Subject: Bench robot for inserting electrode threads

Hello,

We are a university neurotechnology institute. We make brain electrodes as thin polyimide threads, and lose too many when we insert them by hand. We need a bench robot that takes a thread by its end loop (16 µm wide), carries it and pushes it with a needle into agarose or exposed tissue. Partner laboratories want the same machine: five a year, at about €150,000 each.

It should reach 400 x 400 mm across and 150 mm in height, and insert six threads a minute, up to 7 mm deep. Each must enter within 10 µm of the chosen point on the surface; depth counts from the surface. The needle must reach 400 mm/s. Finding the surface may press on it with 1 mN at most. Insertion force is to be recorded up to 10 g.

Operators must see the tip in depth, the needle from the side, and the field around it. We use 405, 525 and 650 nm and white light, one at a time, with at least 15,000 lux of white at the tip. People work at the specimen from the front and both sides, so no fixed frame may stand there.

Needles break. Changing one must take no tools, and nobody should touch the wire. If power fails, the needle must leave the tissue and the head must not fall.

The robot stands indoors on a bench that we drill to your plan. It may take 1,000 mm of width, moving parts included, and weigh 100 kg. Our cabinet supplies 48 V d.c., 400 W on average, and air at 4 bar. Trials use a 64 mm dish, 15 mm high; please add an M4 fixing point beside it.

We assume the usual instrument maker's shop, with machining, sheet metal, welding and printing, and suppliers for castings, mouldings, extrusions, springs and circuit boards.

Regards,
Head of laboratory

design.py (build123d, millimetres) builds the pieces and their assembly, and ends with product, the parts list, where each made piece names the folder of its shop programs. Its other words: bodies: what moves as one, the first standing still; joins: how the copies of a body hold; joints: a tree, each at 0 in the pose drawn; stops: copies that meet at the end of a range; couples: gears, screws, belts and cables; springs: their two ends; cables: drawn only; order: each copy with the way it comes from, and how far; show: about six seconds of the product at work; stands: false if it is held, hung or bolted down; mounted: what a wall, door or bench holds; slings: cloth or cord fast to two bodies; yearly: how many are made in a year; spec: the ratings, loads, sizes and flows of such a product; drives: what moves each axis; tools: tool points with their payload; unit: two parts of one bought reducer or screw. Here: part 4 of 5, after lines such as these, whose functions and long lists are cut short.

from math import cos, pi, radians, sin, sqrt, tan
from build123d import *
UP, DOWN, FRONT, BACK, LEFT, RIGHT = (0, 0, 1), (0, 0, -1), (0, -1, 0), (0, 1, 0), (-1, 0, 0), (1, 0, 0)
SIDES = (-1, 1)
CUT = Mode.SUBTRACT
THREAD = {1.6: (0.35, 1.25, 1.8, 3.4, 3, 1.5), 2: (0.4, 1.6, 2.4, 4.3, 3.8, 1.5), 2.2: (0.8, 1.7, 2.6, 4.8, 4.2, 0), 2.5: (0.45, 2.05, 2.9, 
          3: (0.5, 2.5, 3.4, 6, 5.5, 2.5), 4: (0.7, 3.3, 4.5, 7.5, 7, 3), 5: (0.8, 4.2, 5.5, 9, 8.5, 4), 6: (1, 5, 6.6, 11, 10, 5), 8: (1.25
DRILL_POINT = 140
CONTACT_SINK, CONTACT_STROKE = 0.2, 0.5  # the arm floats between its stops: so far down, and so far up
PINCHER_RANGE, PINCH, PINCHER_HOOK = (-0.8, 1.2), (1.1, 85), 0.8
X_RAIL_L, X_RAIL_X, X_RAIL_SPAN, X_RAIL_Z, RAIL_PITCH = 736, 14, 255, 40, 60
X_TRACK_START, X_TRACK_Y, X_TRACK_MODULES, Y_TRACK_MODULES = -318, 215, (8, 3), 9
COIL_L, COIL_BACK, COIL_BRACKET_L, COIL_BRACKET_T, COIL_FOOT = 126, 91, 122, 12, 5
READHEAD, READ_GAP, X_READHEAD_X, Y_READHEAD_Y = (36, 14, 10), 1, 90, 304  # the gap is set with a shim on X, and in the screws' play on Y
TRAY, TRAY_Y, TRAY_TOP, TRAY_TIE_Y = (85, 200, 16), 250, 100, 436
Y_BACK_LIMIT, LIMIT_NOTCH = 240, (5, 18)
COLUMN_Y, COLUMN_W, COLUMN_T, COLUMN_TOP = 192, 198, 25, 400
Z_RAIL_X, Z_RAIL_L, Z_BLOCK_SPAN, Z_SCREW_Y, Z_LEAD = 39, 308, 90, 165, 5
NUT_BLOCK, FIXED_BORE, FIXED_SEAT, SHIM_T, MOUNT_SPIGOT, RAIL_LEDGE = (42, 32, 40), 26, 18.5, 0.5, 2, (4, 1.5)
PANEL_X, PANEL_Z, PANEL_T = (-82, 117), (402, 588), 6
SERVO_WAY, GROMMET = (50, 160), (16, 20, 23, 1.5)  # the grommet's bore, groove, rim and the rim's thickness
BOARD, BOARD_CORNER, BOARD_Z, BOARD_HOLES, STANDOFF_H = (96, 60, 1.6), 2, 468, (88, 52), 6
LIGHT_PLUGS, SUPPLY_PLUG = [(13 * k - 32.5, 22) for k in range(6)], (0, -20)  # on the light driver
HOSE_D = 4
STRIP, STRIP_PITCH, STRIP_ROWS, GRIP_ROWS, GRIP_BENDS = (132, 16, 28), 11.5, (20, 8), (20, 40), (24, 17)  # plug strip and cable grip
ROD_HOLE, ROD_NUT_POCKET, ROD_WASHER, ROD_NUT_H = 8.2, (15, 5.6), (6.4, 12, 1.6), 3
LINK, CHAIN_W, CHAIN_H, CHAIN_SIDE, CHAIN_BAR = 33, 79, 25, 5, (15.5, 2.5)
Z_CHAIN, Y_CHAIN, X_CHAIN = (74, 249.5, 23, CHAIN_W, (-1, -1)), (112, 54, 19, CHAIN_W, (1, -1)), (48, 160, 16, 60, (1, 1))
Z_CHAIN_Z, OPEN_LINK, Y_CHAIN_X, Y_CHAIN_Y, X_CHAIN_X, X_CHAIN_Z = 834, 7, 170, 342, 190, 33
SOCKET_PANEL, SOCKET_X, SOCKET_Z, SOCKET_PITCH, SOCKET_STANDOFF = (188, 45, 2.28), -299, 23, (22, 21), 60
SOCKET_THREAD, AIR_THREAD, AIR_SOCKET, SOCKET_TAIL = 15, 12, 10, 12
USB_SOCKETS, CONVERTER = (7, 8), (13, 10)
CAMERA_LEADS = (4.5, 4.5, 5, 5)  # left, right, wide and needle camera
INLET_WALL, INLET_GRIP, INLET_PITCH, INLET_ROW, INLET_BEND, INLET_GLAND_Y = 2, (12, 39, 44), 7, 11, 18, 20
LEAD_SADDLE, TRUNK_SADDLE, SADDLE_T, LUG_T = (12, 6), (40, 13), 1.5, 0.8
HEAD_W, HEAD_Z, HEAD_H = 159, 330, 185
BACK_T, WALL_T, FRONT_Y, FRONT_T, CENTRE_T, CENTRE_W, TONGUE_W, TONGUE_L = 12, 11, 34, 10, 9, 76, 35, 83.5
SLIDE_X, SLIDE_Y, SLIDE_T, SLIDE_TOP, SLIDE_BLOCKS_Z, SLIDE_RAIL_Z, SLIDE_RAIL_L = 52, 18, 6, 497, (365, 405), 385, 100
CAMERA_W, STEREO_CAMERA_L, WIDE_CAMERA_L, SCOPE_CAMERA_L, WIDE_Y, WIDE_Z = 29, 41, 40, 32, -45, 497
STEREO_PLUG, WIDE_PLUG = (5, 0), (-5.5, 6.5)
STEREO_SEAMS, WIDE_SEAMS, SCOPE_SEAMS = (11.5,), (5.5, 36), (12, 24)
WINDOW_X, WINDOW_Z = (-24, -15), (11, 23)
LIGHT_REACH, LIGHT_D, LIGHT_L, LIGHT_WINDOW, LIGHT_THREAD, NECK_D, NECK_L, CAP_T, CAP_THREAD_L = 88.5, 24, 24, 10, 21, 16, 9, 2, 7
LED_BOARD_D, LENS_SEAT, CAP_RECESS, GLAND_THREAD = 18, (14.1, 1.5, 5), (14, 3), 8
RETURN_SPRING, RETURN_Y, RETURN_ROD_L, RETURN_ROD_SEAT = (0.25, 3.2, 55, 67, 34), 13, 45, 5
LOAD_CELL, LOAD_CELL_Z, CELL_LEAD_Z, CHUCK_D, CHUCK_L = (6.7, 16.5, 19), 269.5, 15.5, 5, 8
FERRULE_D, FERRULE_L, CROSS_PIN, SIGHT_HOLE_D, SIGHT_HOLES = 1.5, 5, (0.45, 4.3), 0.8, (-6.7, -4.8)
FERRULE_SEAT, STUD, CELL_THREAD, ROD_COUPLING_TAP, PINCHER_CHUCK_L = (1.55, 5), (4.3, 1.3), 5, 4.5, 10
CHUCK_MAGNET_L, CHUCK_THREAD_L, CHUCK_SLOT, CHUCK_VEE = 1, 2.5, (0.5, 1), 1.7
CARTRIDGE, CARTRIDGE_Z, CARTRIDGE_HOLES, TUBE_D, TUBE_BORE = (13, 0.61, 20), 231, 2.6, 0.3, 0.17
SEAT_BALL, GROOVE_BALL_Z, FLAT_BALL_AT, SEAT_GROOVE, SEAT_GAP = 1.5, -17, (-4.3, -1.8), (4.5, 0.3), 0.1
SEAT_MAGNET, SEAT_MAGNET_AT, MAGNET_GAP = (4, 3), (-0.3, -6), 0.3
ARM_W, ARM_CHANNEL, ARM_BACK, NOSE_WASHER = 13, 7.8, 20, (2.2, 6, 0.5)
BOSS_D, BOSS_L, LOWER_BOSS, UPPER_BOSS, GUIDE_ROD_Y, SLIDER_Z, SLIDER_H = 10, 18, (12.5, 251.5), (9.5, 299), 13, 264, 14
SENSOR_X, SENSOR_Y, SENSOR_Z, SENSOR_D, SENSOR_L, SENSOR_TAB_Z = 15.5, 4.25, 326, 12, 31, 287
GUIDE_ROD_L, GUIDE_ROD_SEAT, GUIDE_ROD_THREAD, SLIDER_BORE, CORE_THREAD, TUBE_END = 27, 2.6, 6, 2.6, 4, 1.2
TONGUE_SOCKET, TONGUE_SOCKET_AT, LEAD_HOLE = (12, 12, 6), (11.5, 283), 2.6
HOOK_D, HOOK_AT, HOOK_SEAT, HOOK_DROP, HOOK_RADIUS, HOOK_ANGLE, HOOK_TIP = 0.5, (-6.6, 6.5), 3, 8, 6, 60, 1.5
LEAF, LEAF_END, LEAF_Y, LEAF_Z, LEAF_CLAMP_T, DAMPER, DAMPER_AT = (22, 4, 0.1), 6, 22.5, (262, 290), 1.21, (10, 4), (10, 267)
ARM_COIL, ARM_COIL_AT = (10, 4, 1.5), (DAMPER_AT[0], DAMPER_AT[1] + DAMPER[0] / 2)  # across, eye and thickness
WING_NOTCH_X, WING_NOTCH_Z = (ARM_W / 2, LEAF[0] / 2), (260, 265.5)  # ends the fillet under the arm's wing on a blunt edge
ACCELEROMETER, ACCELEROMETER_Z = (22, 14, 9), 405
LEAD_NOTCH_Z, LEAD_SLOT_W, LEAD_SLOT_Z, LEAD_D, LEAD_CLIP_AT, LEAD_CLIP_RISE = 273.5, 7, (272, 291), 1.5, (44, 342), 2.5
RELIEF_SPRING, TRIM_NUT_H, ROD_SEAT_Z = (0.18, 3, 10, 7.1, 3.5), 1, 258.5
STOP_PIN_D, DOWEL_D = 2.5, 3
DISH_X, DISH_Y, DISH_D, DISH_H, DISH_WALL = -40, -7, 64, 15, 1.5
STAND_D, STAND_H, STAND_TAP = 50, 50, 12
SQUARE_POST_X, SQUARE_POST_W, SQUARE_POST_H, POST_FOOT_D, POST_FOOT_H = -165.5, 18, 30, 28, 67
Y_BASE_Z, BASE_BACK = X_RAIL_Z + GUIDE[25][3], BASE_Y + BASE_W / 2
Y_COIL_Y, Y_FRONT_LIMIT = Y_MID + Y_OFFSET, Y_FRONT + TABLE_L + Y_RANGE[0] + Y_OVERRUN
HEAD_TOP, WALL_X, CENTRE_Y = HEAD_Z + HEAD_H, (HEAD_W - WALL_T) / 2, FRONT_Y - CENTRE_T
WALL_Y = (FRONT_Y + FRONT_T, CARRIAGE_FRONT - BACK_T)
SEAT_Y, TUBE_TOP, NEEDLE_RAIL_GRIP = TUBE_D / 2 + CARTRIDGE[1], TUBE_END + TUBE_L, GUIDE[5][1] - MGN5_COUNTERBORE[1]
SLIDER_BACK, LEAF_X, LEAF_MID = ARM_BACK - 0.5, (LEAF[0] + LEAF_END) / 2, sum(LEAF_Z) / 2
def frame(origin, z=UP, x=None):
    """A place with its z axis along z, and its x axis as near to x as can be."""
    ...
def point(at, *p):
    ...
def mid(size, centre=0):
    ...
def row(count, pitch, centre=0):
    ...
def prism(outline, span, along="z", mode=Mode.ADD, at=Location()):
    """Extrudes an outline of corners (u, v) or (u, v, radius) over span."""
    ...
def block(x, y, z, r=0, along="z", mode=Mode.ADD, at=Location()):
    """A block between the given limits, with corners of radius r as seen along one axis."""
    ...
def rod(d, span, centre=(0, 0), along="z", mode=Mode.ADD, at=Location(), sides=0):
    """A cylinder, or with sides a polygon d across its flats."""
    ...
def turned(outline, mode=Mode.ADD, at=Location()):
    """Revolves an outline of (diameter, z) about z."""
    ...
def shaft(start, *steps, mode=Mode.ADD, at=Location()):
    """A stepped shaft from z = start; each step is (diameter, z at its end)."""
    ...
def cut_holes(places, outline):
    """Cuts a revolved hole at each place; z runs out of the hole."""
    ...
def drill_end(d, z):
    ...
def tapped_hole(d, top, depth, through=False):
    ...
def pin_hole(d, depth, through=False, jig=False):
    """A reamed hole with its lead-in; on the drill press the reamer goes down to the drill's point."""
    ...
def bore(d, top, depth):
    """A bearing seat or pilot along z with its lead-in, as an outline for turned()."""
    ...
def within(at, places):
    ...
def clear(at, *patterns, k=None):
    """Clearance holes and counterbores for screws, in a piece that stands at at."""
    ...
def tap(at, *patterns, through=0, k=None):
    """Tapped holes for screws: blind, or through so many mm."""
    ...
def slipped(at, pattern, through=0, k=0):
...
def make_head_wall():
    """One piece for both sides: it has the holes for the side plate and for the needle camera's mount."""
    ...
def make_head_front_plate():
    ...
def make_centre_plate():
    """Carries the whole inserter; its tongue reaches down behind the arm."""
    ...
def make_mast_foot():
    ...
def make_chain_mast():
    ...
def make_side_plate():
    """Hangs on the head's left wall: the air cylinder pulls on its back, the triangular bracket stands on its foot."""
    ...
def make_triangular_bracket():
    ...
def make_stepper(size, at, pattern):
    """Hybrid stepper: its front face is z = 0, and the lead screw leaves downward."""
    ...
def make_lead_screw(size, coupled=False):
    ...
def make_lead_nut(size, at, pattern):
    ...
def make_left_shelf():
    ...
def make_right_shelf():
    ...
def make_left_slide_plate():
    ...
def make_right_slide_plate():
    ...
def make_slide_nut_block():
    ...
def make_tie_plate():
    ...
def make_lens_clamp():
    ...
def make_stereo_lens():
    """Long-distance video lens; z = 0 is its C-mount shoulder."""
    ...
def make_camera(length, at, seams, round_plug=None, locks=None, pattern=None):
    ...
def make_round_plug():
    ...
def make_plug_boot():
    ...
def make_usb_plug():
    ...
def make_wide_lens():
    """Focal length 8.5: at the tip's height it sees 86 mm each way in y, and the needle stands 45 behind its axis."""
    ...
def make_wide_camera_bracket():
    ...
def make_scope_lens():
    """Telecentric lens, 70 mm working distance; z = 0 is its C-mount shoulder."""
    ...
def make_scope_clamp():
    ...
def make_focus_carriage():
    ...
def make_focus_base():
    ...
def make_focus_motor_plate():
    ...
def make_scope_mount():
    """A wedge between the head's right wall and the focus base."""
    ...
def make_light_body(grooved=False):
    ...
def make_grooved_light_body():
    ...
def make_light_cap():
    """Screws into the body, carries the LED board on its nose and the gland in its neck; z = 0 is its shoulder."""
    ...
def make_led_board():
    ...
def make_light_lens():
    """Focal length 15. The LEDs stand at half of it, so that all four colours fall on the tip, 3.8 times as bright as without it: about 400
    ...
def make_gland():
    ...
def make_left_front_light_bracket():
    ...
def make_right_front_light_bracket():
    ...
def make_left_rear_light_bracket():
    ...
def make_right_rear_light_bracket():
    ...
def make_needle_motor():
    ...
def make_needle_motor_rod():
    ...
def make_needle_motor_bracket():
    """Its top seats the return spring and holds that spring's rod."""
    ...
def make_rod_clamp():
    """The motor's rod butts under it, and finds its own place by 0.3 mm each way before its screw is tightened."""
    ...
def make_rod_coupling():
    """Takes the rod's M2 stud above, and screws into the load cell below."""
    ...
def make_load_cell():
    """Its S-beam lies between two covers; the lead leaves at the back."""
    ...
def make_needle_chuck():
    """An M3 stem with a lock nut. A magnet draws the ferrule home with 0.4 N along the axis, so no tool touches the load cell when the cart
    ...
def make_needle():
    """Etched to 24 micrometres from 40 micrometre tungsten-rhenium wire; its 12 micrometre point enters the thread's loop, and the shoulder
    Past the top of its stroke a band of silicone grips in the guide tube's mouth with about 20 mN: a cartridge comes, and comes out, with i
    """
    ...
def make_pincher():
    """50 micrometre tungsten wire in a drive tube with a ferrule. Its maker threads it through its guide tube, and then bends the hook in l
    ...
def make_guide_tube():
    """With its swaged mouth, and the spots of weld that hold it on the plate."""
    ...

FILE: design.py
def make_insertion_arm():
    """A channel that leans forward to the cartridge, whose back is y = 0. A wing on its back takes the two leaves and the coil."""
    top, back, nose = SLIDER_Z + SLIDER_H - CARTRIDGE_Z, ARM_BACK - SEAT_Y, 4.5
    wing = (back, LEAF_Y + LEAF[1] / 2 - SEAT_Y)
    with BuildPart() as part:
        prism([(SEAT_GAP, -19), (1.5, -19), (9, -1, 2), (9, nose, 2), (back, 22, 3), (back, top), (6.5, top), (6.5, 24, 3), (SEAT_GAP, nose, 2)], mid(15), "x")
        for s in SIDES:
            for half, z in ((ARM_W / 2, (nose, top)), (5.8, (-19, 0)), (3.2, (-19, -3.4)), (1.6, (-19, -9))):
                block((s * half, s * 8), (0, back), z, mode=CUT)
        block(mid(ARM_CHANNEL), (0, 12.2), (20, top), mode=CUT)
        block(mid(ARM_CHANNEL), (0, back), (nose + 1, 27), 3.3, "y", CUT)
        prism([(back - 1, top), (back - 1, top - 15), (back, top - 15), (back, top - 12, 2.9), (wing[1], top - 12), (wing[1], top)], (-ARM_W / 2, LEAF_X), "x")
        block((ARM_W / 2, LEAF_X), (back - 1, back), (top - 15, top), mode=CUT)
        block(mid(LEAF_END, LEAF_X), wing, [z - CARTRIDGE_Z for z in LEAF_Z])
        block(WING_NOTCH_X, wing, [z - CARTRIDGE_Z for z in WING_NOTCH_Z], 1.3, "y", CUT)
        block(mid(ARM_CHANNEL), (0, wing[1]), (LEAD_NOTCH_Z - CARTRIDGE_Z, top + 4), 3.3, "y", CUT)
        x, floor, z = arm_coil_at.position - arm_at.position
        block(mid(ARM_COIL[0] + 0.2, x), (floor, wing[1]), mid(ARM_COIL[0] + 0.2, z), 3.1, "y", CUT)
        block(mid(3, COIL_WAY[0]), (floor, wing[1]), (z, top), mode=CUT)  # way for the coil's leads
        rod(1.5, mid(ARM_W), (7, 9.5), "x", CUT)
        pocket = SEAT_BALL + 0.05
        under = SEAT_BALL / 2 / sin(radians(DRILL_POINT / 2)) - pocket / 2 / tan(radians(DRILL_POINT / 2))  # each ball sits in its drill's point
        cut_holes(within(arm_at, seat_balls_at), [(0, 1), (pocket, 1), *drill_end(pocket, -under)])
        rod(SEAT_MAGNET[0] + 0.1, (0, SEAT_MAGNET[1] + MAGNET_GAP), SEAT_MAGNET_AT, "y", CUT)
        tap(arm_at, slider_screws[1], through=ARM_W)
        tap(arm_at, nose_screw)
        cut_holes([frame((*HOOK_AT, 0), DOWN)], [(0, 0), (HOOK_D + 0.1, 0), *drill_end(HOOK_D + 0.1, -HOOK_SEAT)])
        for k in (1, 3):
            tap(arm_at, leaf_screws, k=k)
    return part.part


def make_arm_coil():
    across, eye, thick = ARM_COIL
    with BuildPart() as part:
        block(mid(across), mid(across), (0, thick), 3.5)
        block(mid(eye), mid(eye), (0, thick), 0.5, mode=CUT)
    return part.part


def make_accelerometer():
    with BuildPart() as part:
        block(mid(ACCELEROMETER[0]), mid(ACCELEROMETER[1]), (0, ACCELEROMETER[2]), 1)
        clear(accelerometer_at, accelerometer_screws)
    return part.part


def make_lead_clip():
    """The load cell's lead snaps into it, and is gripped."""
    with BuildPart() as part:
        block((-2.5, 10), mid(8), (0, SADDLE_T), 1)
        block(mid(4), mid(6), (0, LEAD_CLIP_RISE + 1.5), 0.5, "y")
        rod(LEAD_D, mid(6), (0, LEAD_CLIP_RISE), "y", CUT)
        block(mid(1), mid(6), (LEAD_CLIP_RISE, LEAD_CLIP_RISE + 1.5), mode=CUT)
        clear(lead_clip_at, lead_clip_screw)
    return part.part


def make_nose_hook():
    """A wire that curls in behind the cartridge's tip; z = 0 is the underside of the arm's left wing."""
    a = radians(HOOK_ANGLE)
    x, z = HOOK_RADIUS * (1 - cos(a)), -HOOK_DROP - HOOK_RADIUS * sin(a)
    with BuildPart() as part:
        with BuildLine(Plane.XZ) as path:
            Line((0, HOOK_SEAT), (0, -HOOK_DROP))
            RadiusArc((0, -HOOK_DROP), (x, z), -HOOK_RADIUS)
            Line((x, z), (x + HOOK_TIP * sin(a), z - HOOK_TIP * cos(a)))
        with BuildSketch(Plane.XY.offset(HOOK_SEAT)):
            Circle(HOOK_D / 2)
        sweep(path=path.line)
    return part.part


def make_leaf():
    with BuildPart() as part:
        block(mid(LEAF[0] + 2 * LEAF_END), mid(LEAF[1]), (0, LEAF[2]))
        for x in mid(2 * LEAF_X):
            rod(THREAD[1.6][2], (0, LEAF[2]), (x, 0), mode=CUT)
    return part.part


def make_leaf_clamp():
    with BuildPart() as part:
        block(mid(LEAF_END), mid(LEAF[1]), (0, LEAF_CLAMP_T))
        rod(THREAD[1.6][2], (0, LEAF_CLAMP_T), mode=CUT)
    return part.part


def make_leaf_post():
    """The fixed side of the parallelogram; the leaves are clamped with a slip gauge between it and the arm's wing."""
    deep = CENTRE_Y - LEAF_Y + LEAF[1] / 2
    with BuildPart() as part:
        block(mid(LEAF_END), (-deep, 0), mid(LEAF_Z[1] - LEAF_Z[0]))
        tap(leaf_post_at, leaf_post_screw, through=deep)
        slipped(leaf_post_at, leaf_post_pins, deep)
        for k in (0, 2):
            tap(leaf_post_at, leaf_screws, k=k)
    return part.part


def boss(x, reach):
    """A round boss for its screw, with a column that stands clear of the leaves."""
    r = BOSS_D / 2
    rod(BOSS_D, (-BOSS_L, 0), (x, 0), "y")
    prism([(x - r, 0), (x + r, 0), (x + r, reach, 1), (x - r, reach, 1)], (2.5 - BOSS_L, SLIDER_BACK - CENTRE_Y), "y")

def make_lower_bridge():
    """Both lower bosses in one piece. It holds the two rods, and a shoulder behind each rod is the arm's lower stop."""
    seat, stop, web = ROD_SEAT_Z - LOWER_BOSS[1], SLIDER_Z - CONTACT_SINK - LOWER_BOSS[1], 4
    with BuildPart() as part:
        for x in mid(2 * LOWER_BOSS[0]):
            boss(x, seat)
            block(mid(BOSS_D, x), (SLIDER_BACK - CENTRE_Y, 0), (0, BOSS_D / 2))
            prism([(x - 4, 0), (x + 4, 0), (x + 4, stop, 1), (x - 4, stop, 1)], (SLIDER_BACK - CENTRE_Y - 3, SLIDER_BACK - CENTRE_Y), "y")
            cut_holes([Pos(x, GUIDE_ROD_Y - CENTRE_Y, seat)], tapped_hole(2, 0, GUIDE_ROD_SEAT + 0.6))
        block(mid(2 * LOWER_BOSS[0]), (-web, 0), mid(BOSS_D))
        clear(bridge_at, bridge_screws)
        slipped(bridge_at, bridge_pins, web)
    return part.part


def make_coil_spring(wire, outer, coils, free, fitted):
    return make_ring(outer - 2 * wire, outer, fitted)


def make_relief_spring():
    return make_coil_spring(*RELIEF_SPRING)


def make_return_spring():
    return make_coil_spring(*RETURN_SPRING)


def make_upper_post(side):
    """The arm's upper stop; it covers the rod's end without touching it."""
    k, reach = SIDES.index(side), SLIDER_Z + SLIDER_H + CONTACT_STROKE - UPPER_BOSS[1]
    with BuildPart() as part:
        boss(0, reach)
        clear(upper_posts_at[k], post_screws, k=k)
        cut_holes([frame((side * (LOWER_BOSS[0] - UPPER_BOSS[0]), GUIDE_ROD_Y - CENTRE_Y, reach), DOWN)], [(0, 0), (2.8, 0), *drill_end(2.8, -5)])
    return part.part


def make_left_upper_post():
    return make_upper_post(-1)


def make_right_upper_post():
    return make_upper_post(1)


def make_slider(side):
    """Floats round its rod with 0.3 mm of air, and meets it only under a knock. Its slotted tab takes the contact sensor's core."""
    k, tab_x, tab_y, tab_top = SIDES.index(side), SENSOR_X - LOWER_BOSS[0], SENSOR_Y - GUIDE_ROD_Y, SENSOR_TAB_Z - SLIDER_Z
    with BuildPart() as part:
        block((side * (ARM_W / 2 - LOWER_BOSS[0]), side * 5.5), (-3.5, SLIDER_BACK - GUIDE_ROD_Y), (0, SLIDER_H))
        prism([(-3.5, 0), (-3.5, 9, 1.2), (tab_y + 2.25, 9, 1.2), (tab_y + 2.25, tab_top), (tab_y - 2.25, tab_top), (tab_y - 2.25, 0)], (side * (tab_x - 2.5), side * 5.5), "x")
        block(mid(1.8, side * tab_x), (tab_y - 2.25, tab_y + 2.25), (10.5, 17), 0.89, "y", CUT)
        rod(SLIDER_BORE, (0, SLIDER_H), mode=CUT)
        cut_holes([frame((side * 5.5, y, 2.5), (side, 0, 0)) for y in mid(3, tab_y + 1.5)], [(0, 0), (1.2, 0), *drill_end(1.2, -2)])
        cut_holes([Pos(side * tab_x, tab_y, tab_top)], tapped_hole(2, 0, CORE_THREAD + 0.6))
        clear(sliders_at[k], slider_screws[k])
    return part.part


def make_left_slider():
    return make_slider(-1)


def make_right_slider():
    return make_slider(1)


def make_contact_sensor():
    with BuildPart() as part:
        shaft(0, (9, 2.5), (SENSOR_D, SENSOR_L), (5, SENSOR_L + 8))
        rod(4, (0, 24), mode=CUT)
    return part.part


def make_sensor_core():
    with BuildPart() as part:
        shaft(SENSOR_TAB_Z - CORE_THREAD - SENSOR_Z, (2, -12), (3, 18))
    return part.part


def make_sensor_holder():
    with BuildPart() as part:
        prism([(-7.5, -7.5, 7.4), (7.5, -7.5, 7.4), (7.5, CENTRE_Y - SENSOR_Y), (-7.5, CENTRE_Y - SENSOR_Y)], (0, 7))
        turned(bore(SENSOR_D + 0.03, 7, 7), CUT)
        tap(sensor_holder_at, sensor_holder_screws)
        cut_holes([frame((0, CENTRE_Y - SENSOR_Y, 3.5), BACK)], tapped_hole(3, 0, CENTRE_Y - SENSOR_Y - 5, True))
    return part.part


def make_sensor_plug():
    with BuildPart() as part:
        block(mid(13), (-12, 0), mid(20), 1, "y")
        for x in row(4, 2.8):
            block(mid(1, x), (-12.6, -12), (-2, 6))
        tap(sensor_plug_at, sensor_plug_screws, through=4)
    return part.part


def make_tongue_socket():
    """Takes the leads of the arm's coil and nose; one plug carries both on."""
    wide, deep, high = TONGUE_SOCKET
    with BuildPart() as part:
        block(mid(wide), (0, deep), mid(high), 0.5, "y")
        block((-wide / 2, 0), (3, deep), (high / 2, high / 2 + 4), 0.5)
        clear(tongue_socket_at, tongue_socket_screw)
    return part.part


def make_piezo_base():
    with BuildPart() as part:
        block(mid(12), (-5, 0), mid(26))
        block(mid(6.06), (-5, -2), (PINCHER_RANGE[0] - 5, PINCHER_RANGE[1] + 5), mode=CUT)
        tap(piezo_at, piezo_screws, through=4)
    return part.part


def make_piezo_table():
    with BuildPart() as part:
        block(mid(12), (-8.5, -5.03), mid(18))
        block(mid(6), (-5.03, -2.03), mid(10))
        tap(piezo_at, pincher_holder_screws, through=3.2)
    return part.part


def make_pincher_holder():
    foot = CENTRE_Y - 8.5
    with BuildPart() as part:
        prism([(-4.2, -4.2, 4.1), (4.2, -4.2, 4.1), (4.2, 3, 2), (3, 6, 2), (3, foot), (-3, foot), (-3, 6, 2), (-4.2, 3, 2)], (-8, -3))
        block((-9, 3), (foot - 3.5, foot), (-8, 7))
        cut_holes([Pos(0, 0, -3)], pin_hole(6.03, 5, True))
        clear(pincher_holder_at, pincher_holder_screws)
    return part.part


def make_pincher_motor():
    with BuildPart() as part:
        shaft(0, (6, 9), (5.6, 9.5), (6, 23), (5.4, 27))
        shaft(0, (FERRULE_D + 0.05, 2), (4, 6), mode=CUT)
    return part.part


def make_pincher_motor_shaft():
    with BuildPart() as part:
        shaft(-6, (FERRULE_D, 2.03), (3.9, 5.97))
    return part.part


def make_pincher_chuck():
    """A magnet under the motor's shaft sets the hook's height. It draws the cross pin up the flanks of a vee into the slot, which sets its angle."""
    half, deep = CHUCK_SLOT[0] / 2, CHUCK_SLOT[1]
    flank = [(half + CHUCK_VEE, -CHUCK_VEE), (half, 0), (half, deep)]
    with BuildPart() as part:
        rod(CHUCK_D, (-CHUCK_VEE, PINCHER_CHUCK_L))
        chamfer(part.edges().filter_by(GeomType.CIRCLE), 0.3)
        rod(FERRULE_SEAT[0], (-CHUCK_VEE, PINCHER_CHUCK_L), mode=CUT)
        prism(flank + [(-x, z) for x, z in reversed(flank)], mid(CHUCK_D + 1), "y", CUT)
        tap(pincher_chuck_at, pincher_set_screw, through=CHUCK_D + 1)
    return part.part


# ======================================================================== Cable fittings, and what stands on the bench
def make_cable_tie(d):
    with BuildPart() as part:
        rod(d + 2, mid(3))
        block((d / 2, d / 2 + 5), mid(4), mid(4))
        rod(d, mid(4), mode=CUT)
    return part.part


def make_inline_plug():
    with BuildPart() as part:
        block(mid(8), mid(8), (-12, 2), 0.6)
        block(mid(7), mid(7), (2, 12), 0.6)
        block(mid(3), (-6, -3), (-4, 8))
    return part.part


def make_dish_stand():
    with BuildPart() as part:
        turned([(0, 0), (STAND_D, 0), (STAND_D, STAND_H - 0.5), (STAND_D - 1, STAND_H), (0, STAND_H)])
        cut_holes([frame((0, 0, 0), DOWN)], tapped_hole(6, 0, STAND_TAP))  # M6 to the bench
    return part.part


def make_dish():
    with BuildPart() as part:
        rod(DISH_D, (0, DISH_H))
        rod(DISH_D - 2 * DISH_WALL, (DISH_WALL, DISH_H), mode=CUT)
    return part.part


def make_post_foot():
    with BuildPart() as part:
        turned([(0, 0), (POST_FOOT_D + 6, 0), (POST_FOOT_D + 6, 6), (POST_FOOT_D, 6), (POST_FOOT_D, POST_FOOT_H - 1), (POST_FOOT_D - 2, POST_FOOT_H), (6, POST_FOOT_H), (6, POST_FOOT_H + 6), (0, POST_FOOT_H + 6)])
    return part.part


def make_square_post():
    with BuildPart() as part:
        block(mid(SQUARE_POST_W), mid(SQUARE_POST_W), (0, SQUARE_POST_H), 2.5)
        cut_holes([frame((0, 0, 0), DOWN)], tapped_hole(6, 0, 8))
        cut_holes([frame((0, -SQUARE_POST_W / 2, 18), FRONT)], tapped_hole(4, 0, SQUARE_POST_W, True))
    return part.part


# ======================================================================== Cables
def cable(d, finish, *legs):
    """Each leg is (body, point, point, ...); the cable runs smoothly through all of them."""
    stops = [(leg[0], Vector(p)) for leg in legs for p in leg[1:]]
    steps = [(b[1] - a[1]).normalized() for a, b in zip(stops, stops[1:])]
    ways = [steps[0], *((a + b).normalized() for a, b in zip(steps, steps[1:])), steps[-1]]
    return {"d": d, "finish": finish, "through": [[body, [round(c, 2) for c in p], [round(c, 3) for c in v]] for (body, p), v in zip(stops, ways)]}


def lane(at, chain, across, outward, start, end, count):
    """Points along a chain, from start to end mm, at one place in its section."""
    return [point(at * on_chain(chain, start + (end - start) * k / (count - 1)), across, -outward, 0) for k in range(count)]


def strip_socket(column, layer):
    """The way into one socket of the plug strip."""
    x, y, top = row(11, STRIP_PITCH)[column], COLUMN_Y + PANEL_T + STRIP_ROWS[layer], plug_strip_at.position.Z + STRIP[1] / 2
    return [(x, y, top - 5), (x, y, top + 1)]


def head_cable(d, finish, column, layer, *rest, leaves=False, source=None):
    """From its socket in the plug strip, or from source, up the Z chain and over its arch; then out of the open link, or down to the head."""
    across, outward, whole, straight = LANES[column], (5.5, -1)[layer], Z_CHAIN[2] * LINK, Z_CHAIN[1]
    arch = straight + pi * Z_CHAIN[0]
    rear = lane(z_chain_at, Z_CHAIN, across, outward, whole + 2, whole - 12, 2) + lane(z_chain_at, Z_CHAIN, across, outward, whole - 70, arch + 40, 3)
    over = lane(z_chain_at, Z_CHAIN, across, outward, arch, straight + (38 if leaves else 0), 6)
    front = [] if leaves else lane(z_chain_at, Z_CHAIN, across, outward, straight - 40, 20, 5)
    return cable(d, finish, *(source or [(TABLE, *strip_socket(column, layer))]), (TABLE, *rear, *over[:2]), (HEAD, *over[2:], *front), *rest)


def camera_cable(n, finish, column, layer, *rest, leaves=False):
    """A camera's cable runs unbroken from its socket on the base, past the plug strip."""
    y = COLUMN_Y + PANEL_T + GRIP_ROWS[1]
    legs = trunk(5 + n, (LANES[column], y - 3, 530), (LANES[column], y, 500), (TRUNK_LANES[n + 1], y, 445), *through_grip(n + 1, 1))
    return head_cable(CAMERA_LEADS[n], finish, column, layer, *rest, leaves=leaves, source=[(leg[0], *leg[:0:-1]) for leg in reversed(legs)])


BUNDLES = {-1: [(-30, 32, 795), (-48, 25, 752), (-69, 25, 694), (-86, 25, 632)], 1: [(34, 32, 800), (52, 25, 760), (76, 25, 694), (91, 25, 628)]}
STRANDS = [(-2.4, -2.4), (2.4, -2.4), (-2.4, 2.4), (2.4, 2.4)]
LOWER_RUNS = {-1: [(-96, 25, 577), (-101, 15, 529), (-99, -16, 474)], 1: [(99, 25, 570), (101, 15, 522), (100, -16, 472)]}
INLINE_PLUGS = {("inner", -1): ((-86, -40, 443), (-74, -46, 427)), ("outer", -1): ((-98, -18, 446), (-98, -18, 422)),
                ("inner", 1): ((91, -37, 442), (81, -44, 423)), ("outer", 1): ((101, -18, 436), (99, -18, 412))}
inline_plugs_at = [frame((Vector(a) + Vector(b)) / 2, Vector(a) - Vector(b)) for a, b in INLINE_PLUGS.values()]
cable_ties_at = [frame(run[k], Vector(run[k - 1]) - Vector(run[k + 1]), RIGHT) for s in SIDES for run in [BUNDLES[s] + LOWER_RUNS[s]] for k in (1, 3, 5)]
cable_ties_at += [frame(LOWER_RUNS[s][2], (0, 0.5, 1), LEFT) for s in SIDES] + [frame((14.2, 14, 452), (0, -0.1, 1), LEFT)]


def cable_tie(at, d=13.5):
    return cable(2.5, BLACK, (HEAD, *[point(at * Rot(0, 0, a), d / 2, 0, 0) for a in range(-45, 271, 45)], point(at, d / 2 + 4, -d / 2, 0)))


def strand(points, k):
    return [(x + STRANDS[k][0], y + STRANDS[k][1], z) for x, y, z in points]


def into_light(name, side):
    at = lights_at[name][SIDES.index(side)]
    return [point(at, 0, 0, LIGHT_L + z) for z in (44, 26, -CAP_THREAD_L)]


def front_light_cables(name, side, column, k):
    """The lead down to the light's inline plug, and the light's own tail."""
    plug = inline_plugs_at[list(INLINE_PLUGS).index((name, side))]
    sag = (side * 59, -52, 397) if name == "inner" else (side * 92, -10, 378)
    return [head_cable(4, GREY, column, 0, (HEAD, *strand(BUNDLES[side] + LOWER_RUNS[side], k), point(plug, 0, 0, 20), point(plug, 0, 0, 12)), leaves=True),
            cable(4, BLACK, (HEAD, point(plug, 0, 0, -12), point(plug, 0, 0, -20), sag, *into_light(name, side)))]


def stereo_cable(side, column, k):
    boot = boots_at[SIDES.index(side)]
    return camera_cable(SIDES.index(side), GREY, column, 0, (HEAD, *strand(BUNDLES[side], k)), (STEREO[SIDES.index(side)], point(boot, 0, 0, 48), point(boot, 0, 0, 27)), leaves=True)


def through_grip(k, tier=0):
    """Down through the column's grip, and round a quarter bend to the back."""
    x, y, z = TRUNK_LANES[k], COLUMN_Y + PANEL_T + GRIP_ROWS[tier], cable_grip_at.position.Z
    r = GRIP_BENDS[tier]
    return [(x, y, z + 14), (x, y, z + 4), *((x, y + r - r * cos(radians(a)), z - 6 - r * sin(radians(a))) for a in range(0, 91, 15)), (x + 2, y + r + 15, z - 6 - r)]


def trunk(k, *first, end=None):
    """The legs from first down the column, round the Y chain, over the tray, through the saddle and round the X chain to socket k, or to end."""
    n, layer = k % 6, k // 6
    across, spread, lift = row(6, 9.5)[n], 6.5 * n, 6.5 * layer
    over = lane(y_chain_at, Y_CHAIN, across, (4.5, -2)[layer], Y_CHAIN[2] * LINK, 0, 13)
    x, upper_end, (saddle_x, saddle_y, _) = over[0][0], over[0][1], trunk_saddle_at.position
    column = [*first, (40 + across, 360 - across, 396 + lift), (x - 44, upper_end + 35 + spread, 372 + lift), (x - 8, upper_end + 41 + spread, 345)]
    y, z = saddle_y + row(6, 6.5)[n], Y_BASE_Z - 9.8 + lift
    tail = [(x, TRAY_TIE_Y, TRAY_TOP + 3.2 + lift), (x, 480, 102 + lift), (x - 8, 545 + spread / 2, 76 + lift), (saddle_x + 45, y - 3, z), (saddle_x + 8, y, z), (saddle_x - 8, y, z)]
    return (TABLE, *column, *over[:6]), (CARRIAGE, *over[6:], *tail), *x_chain_run(k, k, (X_MOUTH - 10, y - 4, z - 8), (X_MOUTH - 34 - n, 570, (z + X_LANES[k // 2]) / 2), end=end)


def strip_trunk(k, finish):
    x, y = TRUNK_LANES[k], COLUMN_Y + PANEL_T + GRIP_ROWS[0]
    return cable(6, finish, *trunk(k, (x, y, plug_strip_at.position.Z - STRIP[1] / 2), (x, y, 460), *through_grip(k)))


def into_socket(k):
    """Through the inlet's grip, along the cover and round a quarter bend into the back of a socket."""
    x, y, z = point(sockets_at[k], 0, 0, -SOCKET_PANEL[2] - SOCKET_TAIL - CONVERTER[1] * (k in USB_SOCKETS))
    straight = [point(inlet_grip_at, along, *INLET_LANES[k]) for along in (40, INLET_GRIP[0], 0)]
    _, track, level = straight[0]
    r = min(y - track, INLET_BEND + 2)
    bend = [(x + r - r * sin(radians(a)), track + r - r * cos(radians(a)), level + (z - level) * (a / 90) ** 2) for a in range(0, 90, 15)]
    return [*(p for p in straight if p[0] > x + r), *bend, (x, y, z)]


def x_chain_run(k, socket, *before, end=None):
    """Lane k of the X chain, and on behind the base to a socket."""
    run = lane(x_chain_at, X_CHAIN, X_LANES[k // 2] - X_CHAIN_Z, (1.8, -4.6)[k % 2], 0, X_CHAIN[2] * LINK, 15)
    end = end or [(run[-1][0] - 25, *run[-1][1:]), *into_socket(socket)]
    return (CARRIAGE, *before, (X_MOUTH - 20, run[0][1] + 6 * (k < 12), run[0][2]), *run[:7]), (BASE, *run[7:], *end)


def in_saddle(k, across):
    """A lead's way through one of the small saddles, from front to back."""
    return sorted((point(lead_saddles_at[k], across, y, 3) for y in mid(12)), key=lambda p: p[1])


def into_plug(k):
    """From behind the front plate into the back of the inserter plug."""
    x, z = LEAD_WAYS[k]
    return [(x, y, z) for y in (WALL_Y[0] + 2, WALL_Y[0] - 2, CENTRE_Y)]


def into_lug(k):
    return [point(earth_lugs_at[k], x, 0, z) for x, z in ((24, 4), (14, 2.1))]


GREY, WHITE, BLACK, COPPER = "#8f8d88 plastic", "#e9e7e0 plastic", "black rubber", "copper"
RED, EARTH, EARTH_LANE = "red plastic", "#9ab520 plastic", 11
LANES, X_LANES, X_MOUTH = row(11, 6), row(8, 6.2, X_CHAIN_Z), X_CHAIN_X - X_CHAIN[1]
WINDOW = (sum(WINDOW_X) / 2, HEAD_Z + sum(WINDOW_Z) / 2)
CABLES = [
    *front_light_cables("outer", -1, 2, 0), *front_light_cables("inner", -1, 7, 1), stereo_cable(-1, 3, 3),
    *front_light_cables("outer", 1, 9, 1), *front_light_cables("inner", 1, 8, 0), stereo_cable(1, 5, 2),
    camera_cable(3, BLACK, 10, 0, (HEAD, *strand(BUNDLES[1] + LOWER_RUNS[1][:2], 3), (101, 50, 470), (114, 75, 428)),
               (FOCUS, (142, 108, 404), (180, 124, 388), (201, 126, 368), point(usb_plugs_at[1], 0, 0, 36), point(usb_plugs_at[1], 0, 0, 16)), leaves=True),  # needle camera
    *[head_cable(4.5, WHITE, n, layer, (HEAD, (s * 32, 60, 560), (s * 44, 56, 534), (s * 50, 43, 527))) for s, n, layer in ((-1, 1, 0), (1, 9, 1))],  # slide steppers
    *[head_cable(3, WHITE, n, layer, (HEAD, (LANES[n], 60, 580), (s * 48, 58, 560), (s * 74, 48, 540), (s * 79, 29, 515), point(p, 0, 7 * s, 3))) for s, n, layer, p in zip(SIDES, (0, 10), (0, 1), home_switches_at)],
    camera_cable(2, BLACK, 8, 1, (HEAD, (24, 40, 590), (40, -10, 562), (34, -46, 552), point(usb_plugs_at[0], 11.5, 0, 11))),  # wide camera, data
    head_cable(3.5, WHITE, 7, 1, (HEAD, (24, 36, 596), (30, 0, 590), (14, -30, 598), point(boots_at[2], 0, 0, 38), point(boots_at[2], 0, 0, 27))),  # wide camera, trigger
    *[head_cable(4.5, WHITE, n, layer, (HEAD, (LANES[n] + 2, 66, 560), (18 + e, 30, 540), (17 + 2 * e, 12, 524), (11.2 + 2 * e, 14, 452), (14 + 2 * e, 18, 418), point(sensor_plug_at, 2 * e - 3, -7, 10)))
      for n, layer, e in ((6, 0, 0), (6, 1, 3))],
    *[head_cable(3.5, GREY, n, layer, (HEAD, (LANES[n] - 4, 60, 540), (WINDOW[0], 60, 400), (WINDOW[0] + dx, 48, WINDOW[1] + dz + 3), (WINDOW[0] + dx, 28, WINDOW[1] + dz)), end)
      for n, layer, dx, dz, end in ((4, 0, -2, 2.5, (PINCHER_SLIDE, (-19, 10, 347), point(pincher_motor_at, 0, 2, 36), point(pincher_motor_at, 0, 0, 27))),
                                    (3, 1, 2, -2.5, (HEAD, (-16, 21, 343), point(piezo_at, 0, -3, 13))))],
    *[head_cable(4, GREY, n, 1, (HEAD, (s * 26, 60, 545), (s * 40, 72, 470), (s * 44, 96, 360), *into_light("rear", s))) for s, n in ((-1, 2), (1, 5))],
    head_cable(3, BLACK, 4, 1, (HEAD, (30, 60, 565), (76, 62, 540), (86, 70, 470), (92, 80, 392), (112, 96, 376), point(focus_motor_at, 10, 0, 30))),  # focus stepper
    head_cable(3, BLACK, 1, 1, (HEAD, (-18, 56, 590), (26, 55, 570), (77, 56, 544), (85, 64, 470), (88, 72, 390), point(focus_switch_at, 16, 0, 4), point(focus_switch_at, 4.5, 0, 3))),  # focus switch
    cable(2, COPPER, (HEAD, point(needle_motor_at, 0, -4.5, 15), (4, -6, 349), (14, -6, 361), (20, 6, 364), point(sensor_plug_at, 4, -9, -10))),
    cable(2, BLACK, (HEAD, point(sensor_at, 0, 0, SENSOR_L + 8), (SENSOR_X, 6, 372), point(sensor_plug_at, 0, -12, -1))),
    cable(LEAD_D, RED, (NEEDLE, *(point(load_cell_at, 0, y, CELL_LEAD_Z) for y in (LOAD_CELL[1] / 2 + 1.5, ARM_BACK, FRONT_Y))),
          (HEAD, (6, 55, 285), (22, 63, 290), (39, 56, 308), *(point(lead_clip_at, 0, y, LEAD_CLIP_RISE) for y in (-12, -3, 3, 6)), (39, 52, 364), (28, 55, 374), (21.5, 52, 376), *into_plug(2))),  # load cell
    cable(LEAD_D, BLACK, (HEAD, *(point(accelerometer_at, 0, y, 7) for y in (-ACCELEROMETER[1] / 2, -14)), (SENSOR_X, 52, 383), (SENSOR_X, 50, 378), *into_plug(1))),
    cable(LEAD_D, BLACK, (HEAD, point(tongue_socket_at, -3, 8, 7), (8, 43, 304), (8, 49, 328), (10, 52, 362), (11.3, 52, 369), (11.5, 50, 374), *into_plug(0))),
    cable(0.3, COPPER, (ARM, *((COIL_WAY[0], LEAF_Y + 1, ARM_COIL_AT[1] + z) for z in (ARM_COIL[0] / 2, 6.5)), (COIL_WAY[0], 21.5, 281)),
          (HEAD, *((COIL_WAY[0], y, COIL_WAY[1]) for y in (LEAF_Y + 0.5, CENTRE_Y, FRONT_Y)))),  # the coil's two fine wires, twisted
    cable(0.8, COPPER, (ARM, (3, -0.5, 232), (7, -0.5, 234), (10.5, 5, 235.5), (11, 12, 235), (12, 17, 241)), (HEAD, (14, 27, 242), (16, 37, 248), (15, 45, 262), point(tongue_socket_at, 3, 9, -TONGUE_SOCKET[2] / 2))),  # limp stranded lead from the arm's nose
    *[cable(5, finish, (TABLE, point(servo_at, 29, 0, z), (36, Z_SCREW_Y + 2 * e, servo_at.position.Z + z - 14), (44, Z_SCREW_Y + 2 * e + 8, 582), *((SERVO_WAY[0] + e, y, PANEL_Z[0] + SERVO_WAY[1] + e / 2) for y in (COLUMN_Y - 3, COLUMN_Y + PANEL_T + 3)), *strip_socket(*socket)[::-1]))
      for z, e, socket, finish in ((52, -3, (8, 1), BLACK), (106, 3, (10, 0), GREY))],
    *[cable(4, GREY, (TABLE, point(plug_strip_at, x, -STRIP[1] / 2, 12), point(board_at, x, y + 10, 11), point(board_at, x, y + 2, 11), point(board_at, x, y, BOARD[2]))) for x, y in LIGHT_PLUGS],
    *[strip_trunk(k, finish) for k, finish in ((0, GREY), (1, BLACK), (3, GREY), (4, WHITE))],
    cable(6, GREY, *trunk(2, point(board_at, *SUPPLY_PLUG, BOARD[2]), point(board_at, 4, -24, 11), *through_grip(2))),
    cable(6, GREY, *trunk(9, point(y_coil_at, -COIL_L / 2, 84, 25), (Y_COIL_WAY[0], Y_COIL_WAY[1] + 2, 113), (*Y_COIL_WAY, 135), (-20, 340, 300))),
    cable(HOSE_D, WHITE, *trunk(AIR_SOCKET, point(fittings_at[1], 13, 0, 11), (-92, 150, 378), (-106, 180, 376), (-106, 230, 392), (-70, 262, 420))),
    head_cable(3, EARTH, 0, 1, (HEAD, (-22, 58, 585), (10, 58, 566), (29, 58, 545), (34, 57, 528), *into_lug(2)), source=[(TABLE, *into_lug(1)[::-1], (74, 226, 510), (40, 236, 542), (-10, 228, 546))]),
    cable(3, EARTH, *trunk(EARTH_LANE, *into_lug(1)[::-1], (78, 216, 482), (76, 236, 470), (70, 270, 425), end=[(-40, BASE_BACK + 12, 36), *into_lug(0)])),
    cable(6, GREY, *x_chain_run(12, 11, point(x_coil_at, -COIL_L / 2, 84, 25), (-77, 300, 41), (-82, 318, 48), (-48, 334, 64), *in_saddle(1, -2.5), *in_saddle(2, -2.5), (-22, 520, 62))),
    cable(4, BLACK, *x_chain_run(13, 12, point(x_readhead_at, -18, 0, 5), (56, 182, 52), (60, 215, 63), *in_saddle(0, 0), (74, 322, 68), (10, 334, 68), *in_saddle(1, 3), *in_saddle(2, 3), (-16, 516, 63))),
    cable(4, BLACK, *x_chain_run(14, 13, *(point(y_readhead_at, READHEAD[0] / 2 + y, 24, z) for y, z in ((0, 5), (10, 7), (42, 17), (95, 9))), *in_saddle(3, 2.5), (-120, 545, 86), (-119, 555, 69), (-102, 556, 64), (-50, 544, 58))),

    cable(3, BLACK, (CARRIAGE, point(y_limits_at[0], -7, 0, 5), (-119, Y_BACK_LIMIT + 10, 121), (-120, Y_BACK_LIMIT + 22, 114), (-120, Y_BACK_LIMIT + 40, 105), (-120, 400, 105), (-120, Y_FRONT_LIMIT - 16, 118), point(y_limits_at[1], -7, -4, 5))),
    cable(3, BLACK, *x_chain_run(15, 14, point(y_limits_at[1], -7, 4, 5), (-120, Y_FRONT_LIMIT + 18, 116), *in_saddle(3, -2.5), (-120, 538, 82), (-119, 547, 68), (-102, 549, 64), (-50, 538, 58))),
    cable(3.5, GREY, (BASE, point(laser_at, 0, 0, -22), (-380, 252, 122), (-372, 232, 96), (-378, 222, 86), (-394, 215, 66), (-398, 240, 25), (-398, 275, 8), (-398, 310, 4), (-408, 380, 5), (-428, 422, 20),
                      *(point(inlet_gland_at, *p) for p in ((-5, 0, 32), (0, 0, 20), (0, 0, 15), (0, 0, -2), (0, 0, -6), (3.2, 0, -13.8))), *(point(sockets_at[-1], 0, 0, -SOCKET_PANEL[2] - SOCKET_TAIL - z) for z in (17, 0)))),
    cable(2.5, BLACK, (CARRIAGE, *((Y_CHAIN_X - 4 + x, TRAY_TIE_Y, TRAY_TOP + z) for x, z in ((0, -6.3), (-26, -6.3), (-30, -2.5), (-29, 9), (-20, 14), (24, 14), (31, 9), (30, -2.5), (26, -6.3), (3, -6.3))))),  # tie on the tray
    *[cable_tie(p) for p in cable_ties_at],
]

if __name__ == "__main__":
    x_rail, x_block = make_rail(25, X_RAIL_L, x_rails_at[0], x_rail_screws), make_guide_block(25, x_blocks_at[0], x_block_screws, 9)
    z_rail, z_block = make_rail(15, Z_RAIL_L, z_rails_at[0], z_rail_screws), make_guide_block(15, z_blocks_at[0], z_block_screws, 7)
    slide_rail, slide_block = make_rail(9, SLIDE_RAIL_L, slide_rails_at[0], slide_rail_screws), make_guide_block(9, slide_blocks_at[0], slide_block_screws, 3.2)
    x_cap, nipple, tape, bumper, buffer, socket, socket_nut = make_x_block_cap(), make_grease_nipple(), make_scale(), make_bumper(), make_buffer(), make_panel_socket(), make_thin_nut(SOCKET_THREAD, 17, 3)
    fixed_rail, moving_rail, coil, y_stop, limit_sensor = make_fixed_roller_rail(), make_moving_roller_rail(), make_motor_coil(), make_y_stop(), make_limit_sensor()
    rib, gusset, wall, spacer, elbow = make_column_rib(), make_column_gusset(), make_head_wall(), make_ring(3.2, 6, STANDOFF_H), make_air_elbow()
    inner_ring, outer_ring = make_ring(10, 15, 8), make_ring(15.1, 26, 8)
    stepper, lead_screw, lead_nut = make_stepper(28, steppers_at[0], stepper_screws), make_lead_screw(28), make_lead_nut(28, slide_nuts_at[0], slide_nut_screws)
    nut_block, tie_plate, lens_clamp, stereo_lens, stereo_camera = make_slide_nut_block(), make_tie_plate(), make_lens_clamp(), make_stereo_lens(), make_camera(STEREO_CAMERA_L, stereo_cameras_at[0], STEREO_SEAMS, STEREO_PLUG)
    home_switch, round_plug, boot, usb_plug = make_home_switch(), make_round_plug(), make_plug_boot(), make_usb_plug()
    plain_light, grooved_light, light_cap, led_board, light_lens, gland = make_light_body(), make_grooved_light_body(), make_light_cap(), make_led_board(), make_light_lens(), make_gland()
    stop_pin, wall_pin, guide_rod, trim_nut = make_pin(STOP_PIN_D, 8), make_pin(DOWEL_D, 12), make_pin(2, GUIDE_ROD_L), make_thin_nut(2, 4, TRIM_NUT_H)
    standoff, earth_lug, lead_saddle, y_buffer, rod_washer, rod_nut = make_standoff(), make_earth_lug(), make_saddle(*LEAD_SADDLE), make_y_buffer(), make_ring(*ROD_WASHER), make_thin_nut(6, 10, ROD_NUT_H)
    leaf, leaf_clamp, seat_ball, chuck_magnet = make_leaf(), make_leaf_clamp(), make_ball(SEAT_BALL), make_magnet(FERRULE_D, CHUCK_MAGNET_L)
    relief_spring, chain_nut = make_relief_spring(), make_nylon_insert_nut()
    guide_tube, inline_plug, usb_socket = make_guide_tube(), make_inline_plug(), make_panel_socket(True)
    assembly = Compound(children=[
        base_at * make_x_base(),  # X base-1
        *[p * x_rail for p in x_rails_at],  # X rail
        *[p * x_block for p in x_blocks_at],  # X block
        *[p * x_cap for p in x_caps_at],  # X block cap
        *[p * nipple for p in x_nipples_at],  # Grease nipple
        x_tracks_at[0] * make_magnet_track(X_TRACK_MODULES[0], x_tracks_at[0], x_track_screws[0]),  # X magnet track-1
        x_tracks_at[1] * make_magnet_track(X_TRACK_MODULES[1], x_tracks_at[1], x_track_screws[1]),  # X magnet track extension-1
        *[p * coil for p in (x_coil_at, y_coil_at)],  # Linear motor coil
        x_coil_at * make_x_coil_bracket(),  # X coil bracket-1
        *[p * tape for p in (x_scale_at, y_scale_at)],  # Encoder scale
        x_readhead_at * make_x_readhead(),  # X encoder readhead-1
        x_spacer_at * make_readhead_spacer(),  # Readhead spacer-1
        end_block_at * make_end_block(),  # End block-1
        post_block_at * make_post_block(),  # Post block-1
        pillar_at * make_pillar(),  # Pillar-1
        post_at * make_post(),  # Post-1
        cross_clamp_at * make_cross_clamp(),  # Cross clamp-1
        thumb_screws_at[0] * make_thumb_screw(14, 12),  # Brass thumb screw-1
        thumb_screws_at[1] * make_thumb_screw(16, 8),  # Black thumb screw-1
        laser_at * make_laser(),  # Pointer laser-1
        *[p * standoff for p in standoffs_at],  # Panel standoff
        socket_panel_at * make_socket_panel(),  # Socket panel-1
        inlet_at * make_socket_cover(),  # Socket cover-1
        inlet_grip_at * make_inlet_grip(),  # Inlet cable grip-1
        inlet_gland_at * gland,  # Inlet gland-1
        inlet_gland_at * frame((0, 0, -INLET_WALL), DOWN) * make_thin_nut(GLAND_THREAD, 11, 3),  # Gland nut-1
        *[p * socket for k, p in enumerate(sockets_at) if k not in (AIR_SOCKET, *USB_SOCKETS)],  # Base socket
        *[sockets_at[k] * usb_socket for k in USB_SOCKETS],  # USB socket
        sockets_at[AIR_SOCKET] * make_air_bulkhead(),  # Air bulkhead-1
        *[p * Pos(0, 0, -SOCKET_PANEL[2] - 3) * socket_nut for k, p in enumerate(sockets_at) if k != AIR_SOCKET],  # Socket nut
        sockets_at[AIR_SOCKET] * Pos(0, 0, -SOCKET_PANEL[2] - 3) * make_thin_nut(AIR_THREAD, 17, 3),  # Bulkhead nut-1
        *[p * earth_lug for p in earth_lugs_at],  # Earth lug
        x_chain_at * make_chain(X_CHAIN, nut_traps=True),  # X cable chain-1
        hanger_at * make_chain_hanger(),  # Chain hanger-1
        y_base_at * make_y_base(),  # Y base-1
        *[p * bumper for p in bumpers_at],  # X bumper
        y_track_at * make_magnet_track(Y_TRACK_MODULES, y_track_at, y_track_screws),  # Y magnet track-1
        y_coil_at * make_y_coil_bracket(),  # Y coil bracket-1
        *[p * y_stop for p in y_stops_at],  # Y stop block
        *[p * y_buffer for p in y_buffers_at],  # Y buffer
        *[p * buffer for p in z_buffers_at],  # Buffer
        *[p * lead_saddle for p in lead_saddles_at],  # Lead saddle
        trunk_saddle_at * make_saddle(*TRUNK_SADDLE),  # Trunk saddle-1
        *[p * fixed_rail for p in fixed_rails_at],  # Y fixed roller rail
        *[p * moving_rail for p in moving_rails_at],  # Y moving roller rail
        table_at * make_y_table(),  # Y table-1
        y_readhead_at * make_y_readhead(),  # Y encoder readhead-1
        *[p * limit_sensor for p in y_limits_at],  # Y limit sensor
        transit_lock_at * make_transit_lock(),  # Transit lock block-1
        duct_at * make_cable_duct(),  # Cable duct-1
        tray_at * make_chain_tray(),  # Chain tray-1
        y_chain_at * make_chain(Y_CHAIN),  # Y cable chain-1
        chain_bracket_at * make_chain_bracket(),  # Chain bracket-1
        *[p * chain_nut for p in chain_nuts_at],  # Chain nut
        foot_at * make_column_foot(),  # Column foot-1
        upright_at * make_column_upright(),  # Column upright-1
        *[p * rib for p in ribs_at],  # Column rib
        *[p * gusset for p in gussets_at],  # Column gusset
        z_body_at * make_z_body(),  # Z body-1
        *[p * z_rail for p in z_rails_at],  # Z rail
        *[p * z_block for p in z_blocks_at],  # Z block
        lower_block_at * make_lower_bearing_block(),  # Lower bearing block-1
        upper_block_at * make_upper_bearing_block(),  # Upper bearing block-1
        *[p * inner_ring for p in fixed_bearings_at],  # Fixed bearing inner ring
        *[p * outer_ring for p in fixed_bearings_at],  # Fixed bearing outer ring
        floating_bearing_at * make_ring(8, 12.1, 7),  # Floating bearing inner ring-1
        floating_bearing_at * make_ring(12.2, 22, 7),  # Floating bearing outer ring-1
        upper_block_at * make_ball_screw(),  # Z ball screw-1
        upper_block_at * Pos(0, 0, -MOUNT_SPIGOT - SHIM_T) * make_ring(21.5, 25.9, SHIM_T),  # Bearing shim-1
        upper_block_at * Pos(0, 0, -MOUNT_SPIGOT - SHIM_T) * make_locknut(),  # Z locknut-1
        nut_block_at * make_ball_nut(),  # Z ball nut-1
        nut_block_at * make_nut_block(),  # Z nut block-1
        z_coupling_at * make_bellows_coupling(),  # Z coupling-1
        upper_block_at * make_motor_mount(),  # Z motor mount-1
        servo_at * make_servo(),  # Z servo motor-1
        servo_at * make_servo_rotor(),  # Z servo rotor-1
        carriage_at * make_z_carriage(),  # Z carriage-1
        cover_at * make_z_cover(),  # Z cover-1
        cap_at * make_z_cap(),  # Z end cap-1
        panel_at * make_cable_panel(),  # Cable panel-1
        grommet_at * make_grommet(),  # Panel grommet-1
        *[p * spacer for p in spacers_at],  # Board spacer
        board_at * make_light_driver(),  # Light driver board-1
        board_box_at * make_junction_cover(),  # Junction cover-1
        plug_strip_at * make_plug_strip(),  # Plug strip-1
        cable_grip_at * make_cable_grip(),  # Cable grip-1
        cylinder_at * make_cylinder_clamp(),  # Cylinder clamp-1
        cylinder_at * make_cylinder_barrel(),  # Air cylinder-1
        cylinder_at * make_cylinder_rod(),  # Air cylinder rod-1
        *[p * elbow for p in fittings_at],  # Air elbow
        rod_bracket_at * make_rod_bracket(),  # Rod bracket-1
        *[p * rod_washer for p in rod_washers_at],  # Rod washer
        *[p * rod_nut for p in rod_nuts_at],  # Rod lock nut
        z_chain_at * make_chain(Z_CHAIN, OPEN_LINK),  # Z cable chain-1
        back_plate_at * make_head_back_plate(),  # Head back plate-1
        *[p * wall for p in walls_at],  # Head wall
        front_plate_at * make_head_front_plate(),  # Head front plate-1
        *[p * Pos(0, 0, -FRONT_T - 5.5) * wall_pin for p in wall_pins_at],  # Wall dowel
        centre_at * make_centre_plate(),  # Centre plate-1
        mast_foot_at * make_mast_foot(),  # Mast foot-1
        mast_at * make_chain_mast(),  # Chain mast-1
        side_plate_at * make_side_plate(),  # Side plate-1
        triangle_at * make_triangular_bracket(),  # Triangular bracket-1
        *[p * slide_rail for p in slide_rails_at],  # Camera slide rail
        *[p * slide_block for p in slide_blocks_at],  # Camera slide block
        *[p * Pos(0, 0, -6.2) * wall_pin for p in stereo_pins_at],  # Slide stop pin
        *[p * Pos(0, 0, -3.8) * stop_pin for p in stop_pins_at],  # Stop pin
        slides_at[0] * make_left_slide_plate(),  # Left slide plate-1
        slides_at[1] * make_right_slide_plate(),  # Right slide plate-1
        *[p * nut_block for p in slide_nuts_at],  # Slide nut block
        *[p * lead_nut for p in slide_nuts_at],  # Slide nut
        shelves_at[0] * make_left_shelf(),  # Left shelf-1
        shelves_at[1] * make_right_shelf(),  # Right shelf-1
        *[p * stepper for p in steppers_at],  # Slide stepper
        *[p * lead_screw for p in steppers_at],  # Slide lead screw
        *[p * home_switch for p in [*home_switches_at, focus_switch_at]],  # Home switch
        *[p * tie_plate for p in ties_at],  # Tie plate
        *[p * lens_clamp for p in lens_clamps_at],  # Lens clamp
        *[p * stereo_lens for p in stereo_cameras_at],  # Stereo lens
        *[p * stereo_camera for p in stereo_cameras_at],  # Stereo camera
        wide_bracket_at * make_wide_camera_bracket(),  # Wide camera bracket-1
        wide_at * make_camera(WIDE_CAMERA_L, wide_at, WIDE_SEAMS, WIDE_PLUG, usb_screws[0], wide_screws),  # Wide camera-1
        wide_at * make_wide_lens(),  # Wide lens-1
        *[p * round_plug for p in round_plugs_at],  # Camera plug
        *[p * boot for p in boots_at],  # Camera plug boot
        *[p * usb_plug for p in usb_plugs_at],  # USB plug
        scope_mount_at * make_scope_mount(),  # Needle camera mount-1
        focus_base_at * make_focus_base(),  # Focus base-1
        focus_block_at * make_rail(7, 44, focus_block_at, focus_rail_screws),  # Focus rail-1
        focus_block_at * make_guide_block(7, focus_block_at, focus_block_screws, 3),  # Focus block-1
        focus_carriage_at * make_focus_carriage(),  # Focus carriage-1
        focus_motor_at * make_focus_motor_plate(),  # Focus motor plate-1
        focus_motor_at * make_stepper(20, focus_motor_at, focus_motor_screws),  # Focus stepper-1
        focus_motor_at * make_lead_screw(20, coupled=True),  # Focus lead screw-1
        focus_nut_at * make_lead_nut(20, focus_nut_at, focus_nut_screws),  # Focus nut-1
        scope_clamp_at * make_scope_clamp(),  # Needle camera clamp-1
        scope_camera_at * make_scope_lens(),  # Needle camera lens-1
        scope_camera_at * make_camera(SCOPE_CAMERA_L, scope_camera_at, SCOPE_SEAMS, locks=usb_screws[1]),  # Needle camera-1

        *[p * grooved_light for p in lights_at["inner"]],  # Grooved light body
        *[p * plain_light for p in lights_at["outer"] + lights_at["rear"]],  # Light body
        *[p * Pos(0, 0, LENS_SEAT[1]) * light_lens for p in all_lights_at],  # Light lens
        *[p * Pos(0, 0, LIGHT_L) * light_cap for p in all_lights_at],  # Light cap
        *[p * frame((0, 0, LIGHT_L - CAP_THREAD_L), DOWN) * led_board for p in all_lights_at],  # LED board
        *[p * Pos(0, 0, LIGHT_L + CAP_T + NECK_L) * gland for p in all_lights_at],  # Light gland
        front_brackets_at[0] * make_left_front_light_bracket(),  # Left front light bracket-1
        front_brackets_at[1] * make_right_front_light_bracket(),  # Right front light bracket-1
        rear_brackets_at[0] * make_left_rear_light_bracket(),  # Left rear light bracket-1
        rear_brackets_at[1] * make_right_rear_light_bracket(),  # Right rear light bracket-1
        needle_motor_at * make_needle_motor_bracket(),  # Needle motor bracket-1
        needle_motor_at * make_needle_motor(),  # Needle motor-1
        needle_rod_at * make_needle_motor_rod(),  # Needle motor rod-1
        needle_rail_at * make_rail(5, 36, needle_rail_at, needle_rail_screws),  # Needle rail-1
        needle_block_at * make_guide_block(5, needle_block_at, rod_clamp_screws, 2.2),  # Needle block-1
        rod_clamp_at * make_rod_clamp(),  # Rod clamp-1
        return_spring_at * make_return_spring(),  # Return spring-1
        return_spring_at * Pos(0, 0, -RETURN_ROD_SEAT) * make_pin(2, RETURN_ROD_L),  # Spring rod-1
        rod_coupling_at * make_rod_coupling(),  # Rod coupling-1
        load_cell_at * make_load_cell(),  # Load cell-1
        load_cell_at * make_needle_chuck(),  # Needle chuck-1
        load_cell_at * Pos(0, 0, -1.5) * make_thin_nut(3, 5.5, 1.5),  # Chuck nut-1
        *[p * chuck_magnet for p in chuck_magnets_at],  # Chuck magnet
        TIP * make_needle(),  # Needle-1
        piezo_at * make_piezo_base(),  # Pincher slide base-1
        piezo_at * make_piezo_table(),  # Pincher slide table-1
        pincher_holder_at * make_pincher_holder(),  # Pincher motor holder-1
        pincher_motor_at * make_pincher_motor(),  # Pincher gearmotor-1
        pincher_motor_at * make_pincher_motor_shaft(),  # Pincher gearmotor shaft-1
        pincher_chuck_at * make_pincher_chuck(),  # Pincher chuck-1
        pincher_at * make_pincher(),  # Pincher-1
        bridge_at * make_lower_bridge(),  # Lower bridge-1
        leaf_post_at * make_leaf_post(),  # Leaf post-1
        *[p * leaf for p in leaves_at],  # Leaf spring
        *[p * leaf_clamp for p in leaf_clamps_at],  # Leaf clamp
        damper_at * make_magnet(*DAMPER),  # Damping magnet-1
        arm_coil_at * make_arm_coil(),  # Arm coil-1
        accelerometer_at * make_accelerometer(),  # Head accelerometer-1
        lead_clip_at * make_lead_clip(),  # Lead clip-1
        nose_washer_at * make_ring(*NOSE_WASHER),  # Nose washer-1
        *[p * trim_nut for p in trim_nuts_at],  # Trim nut
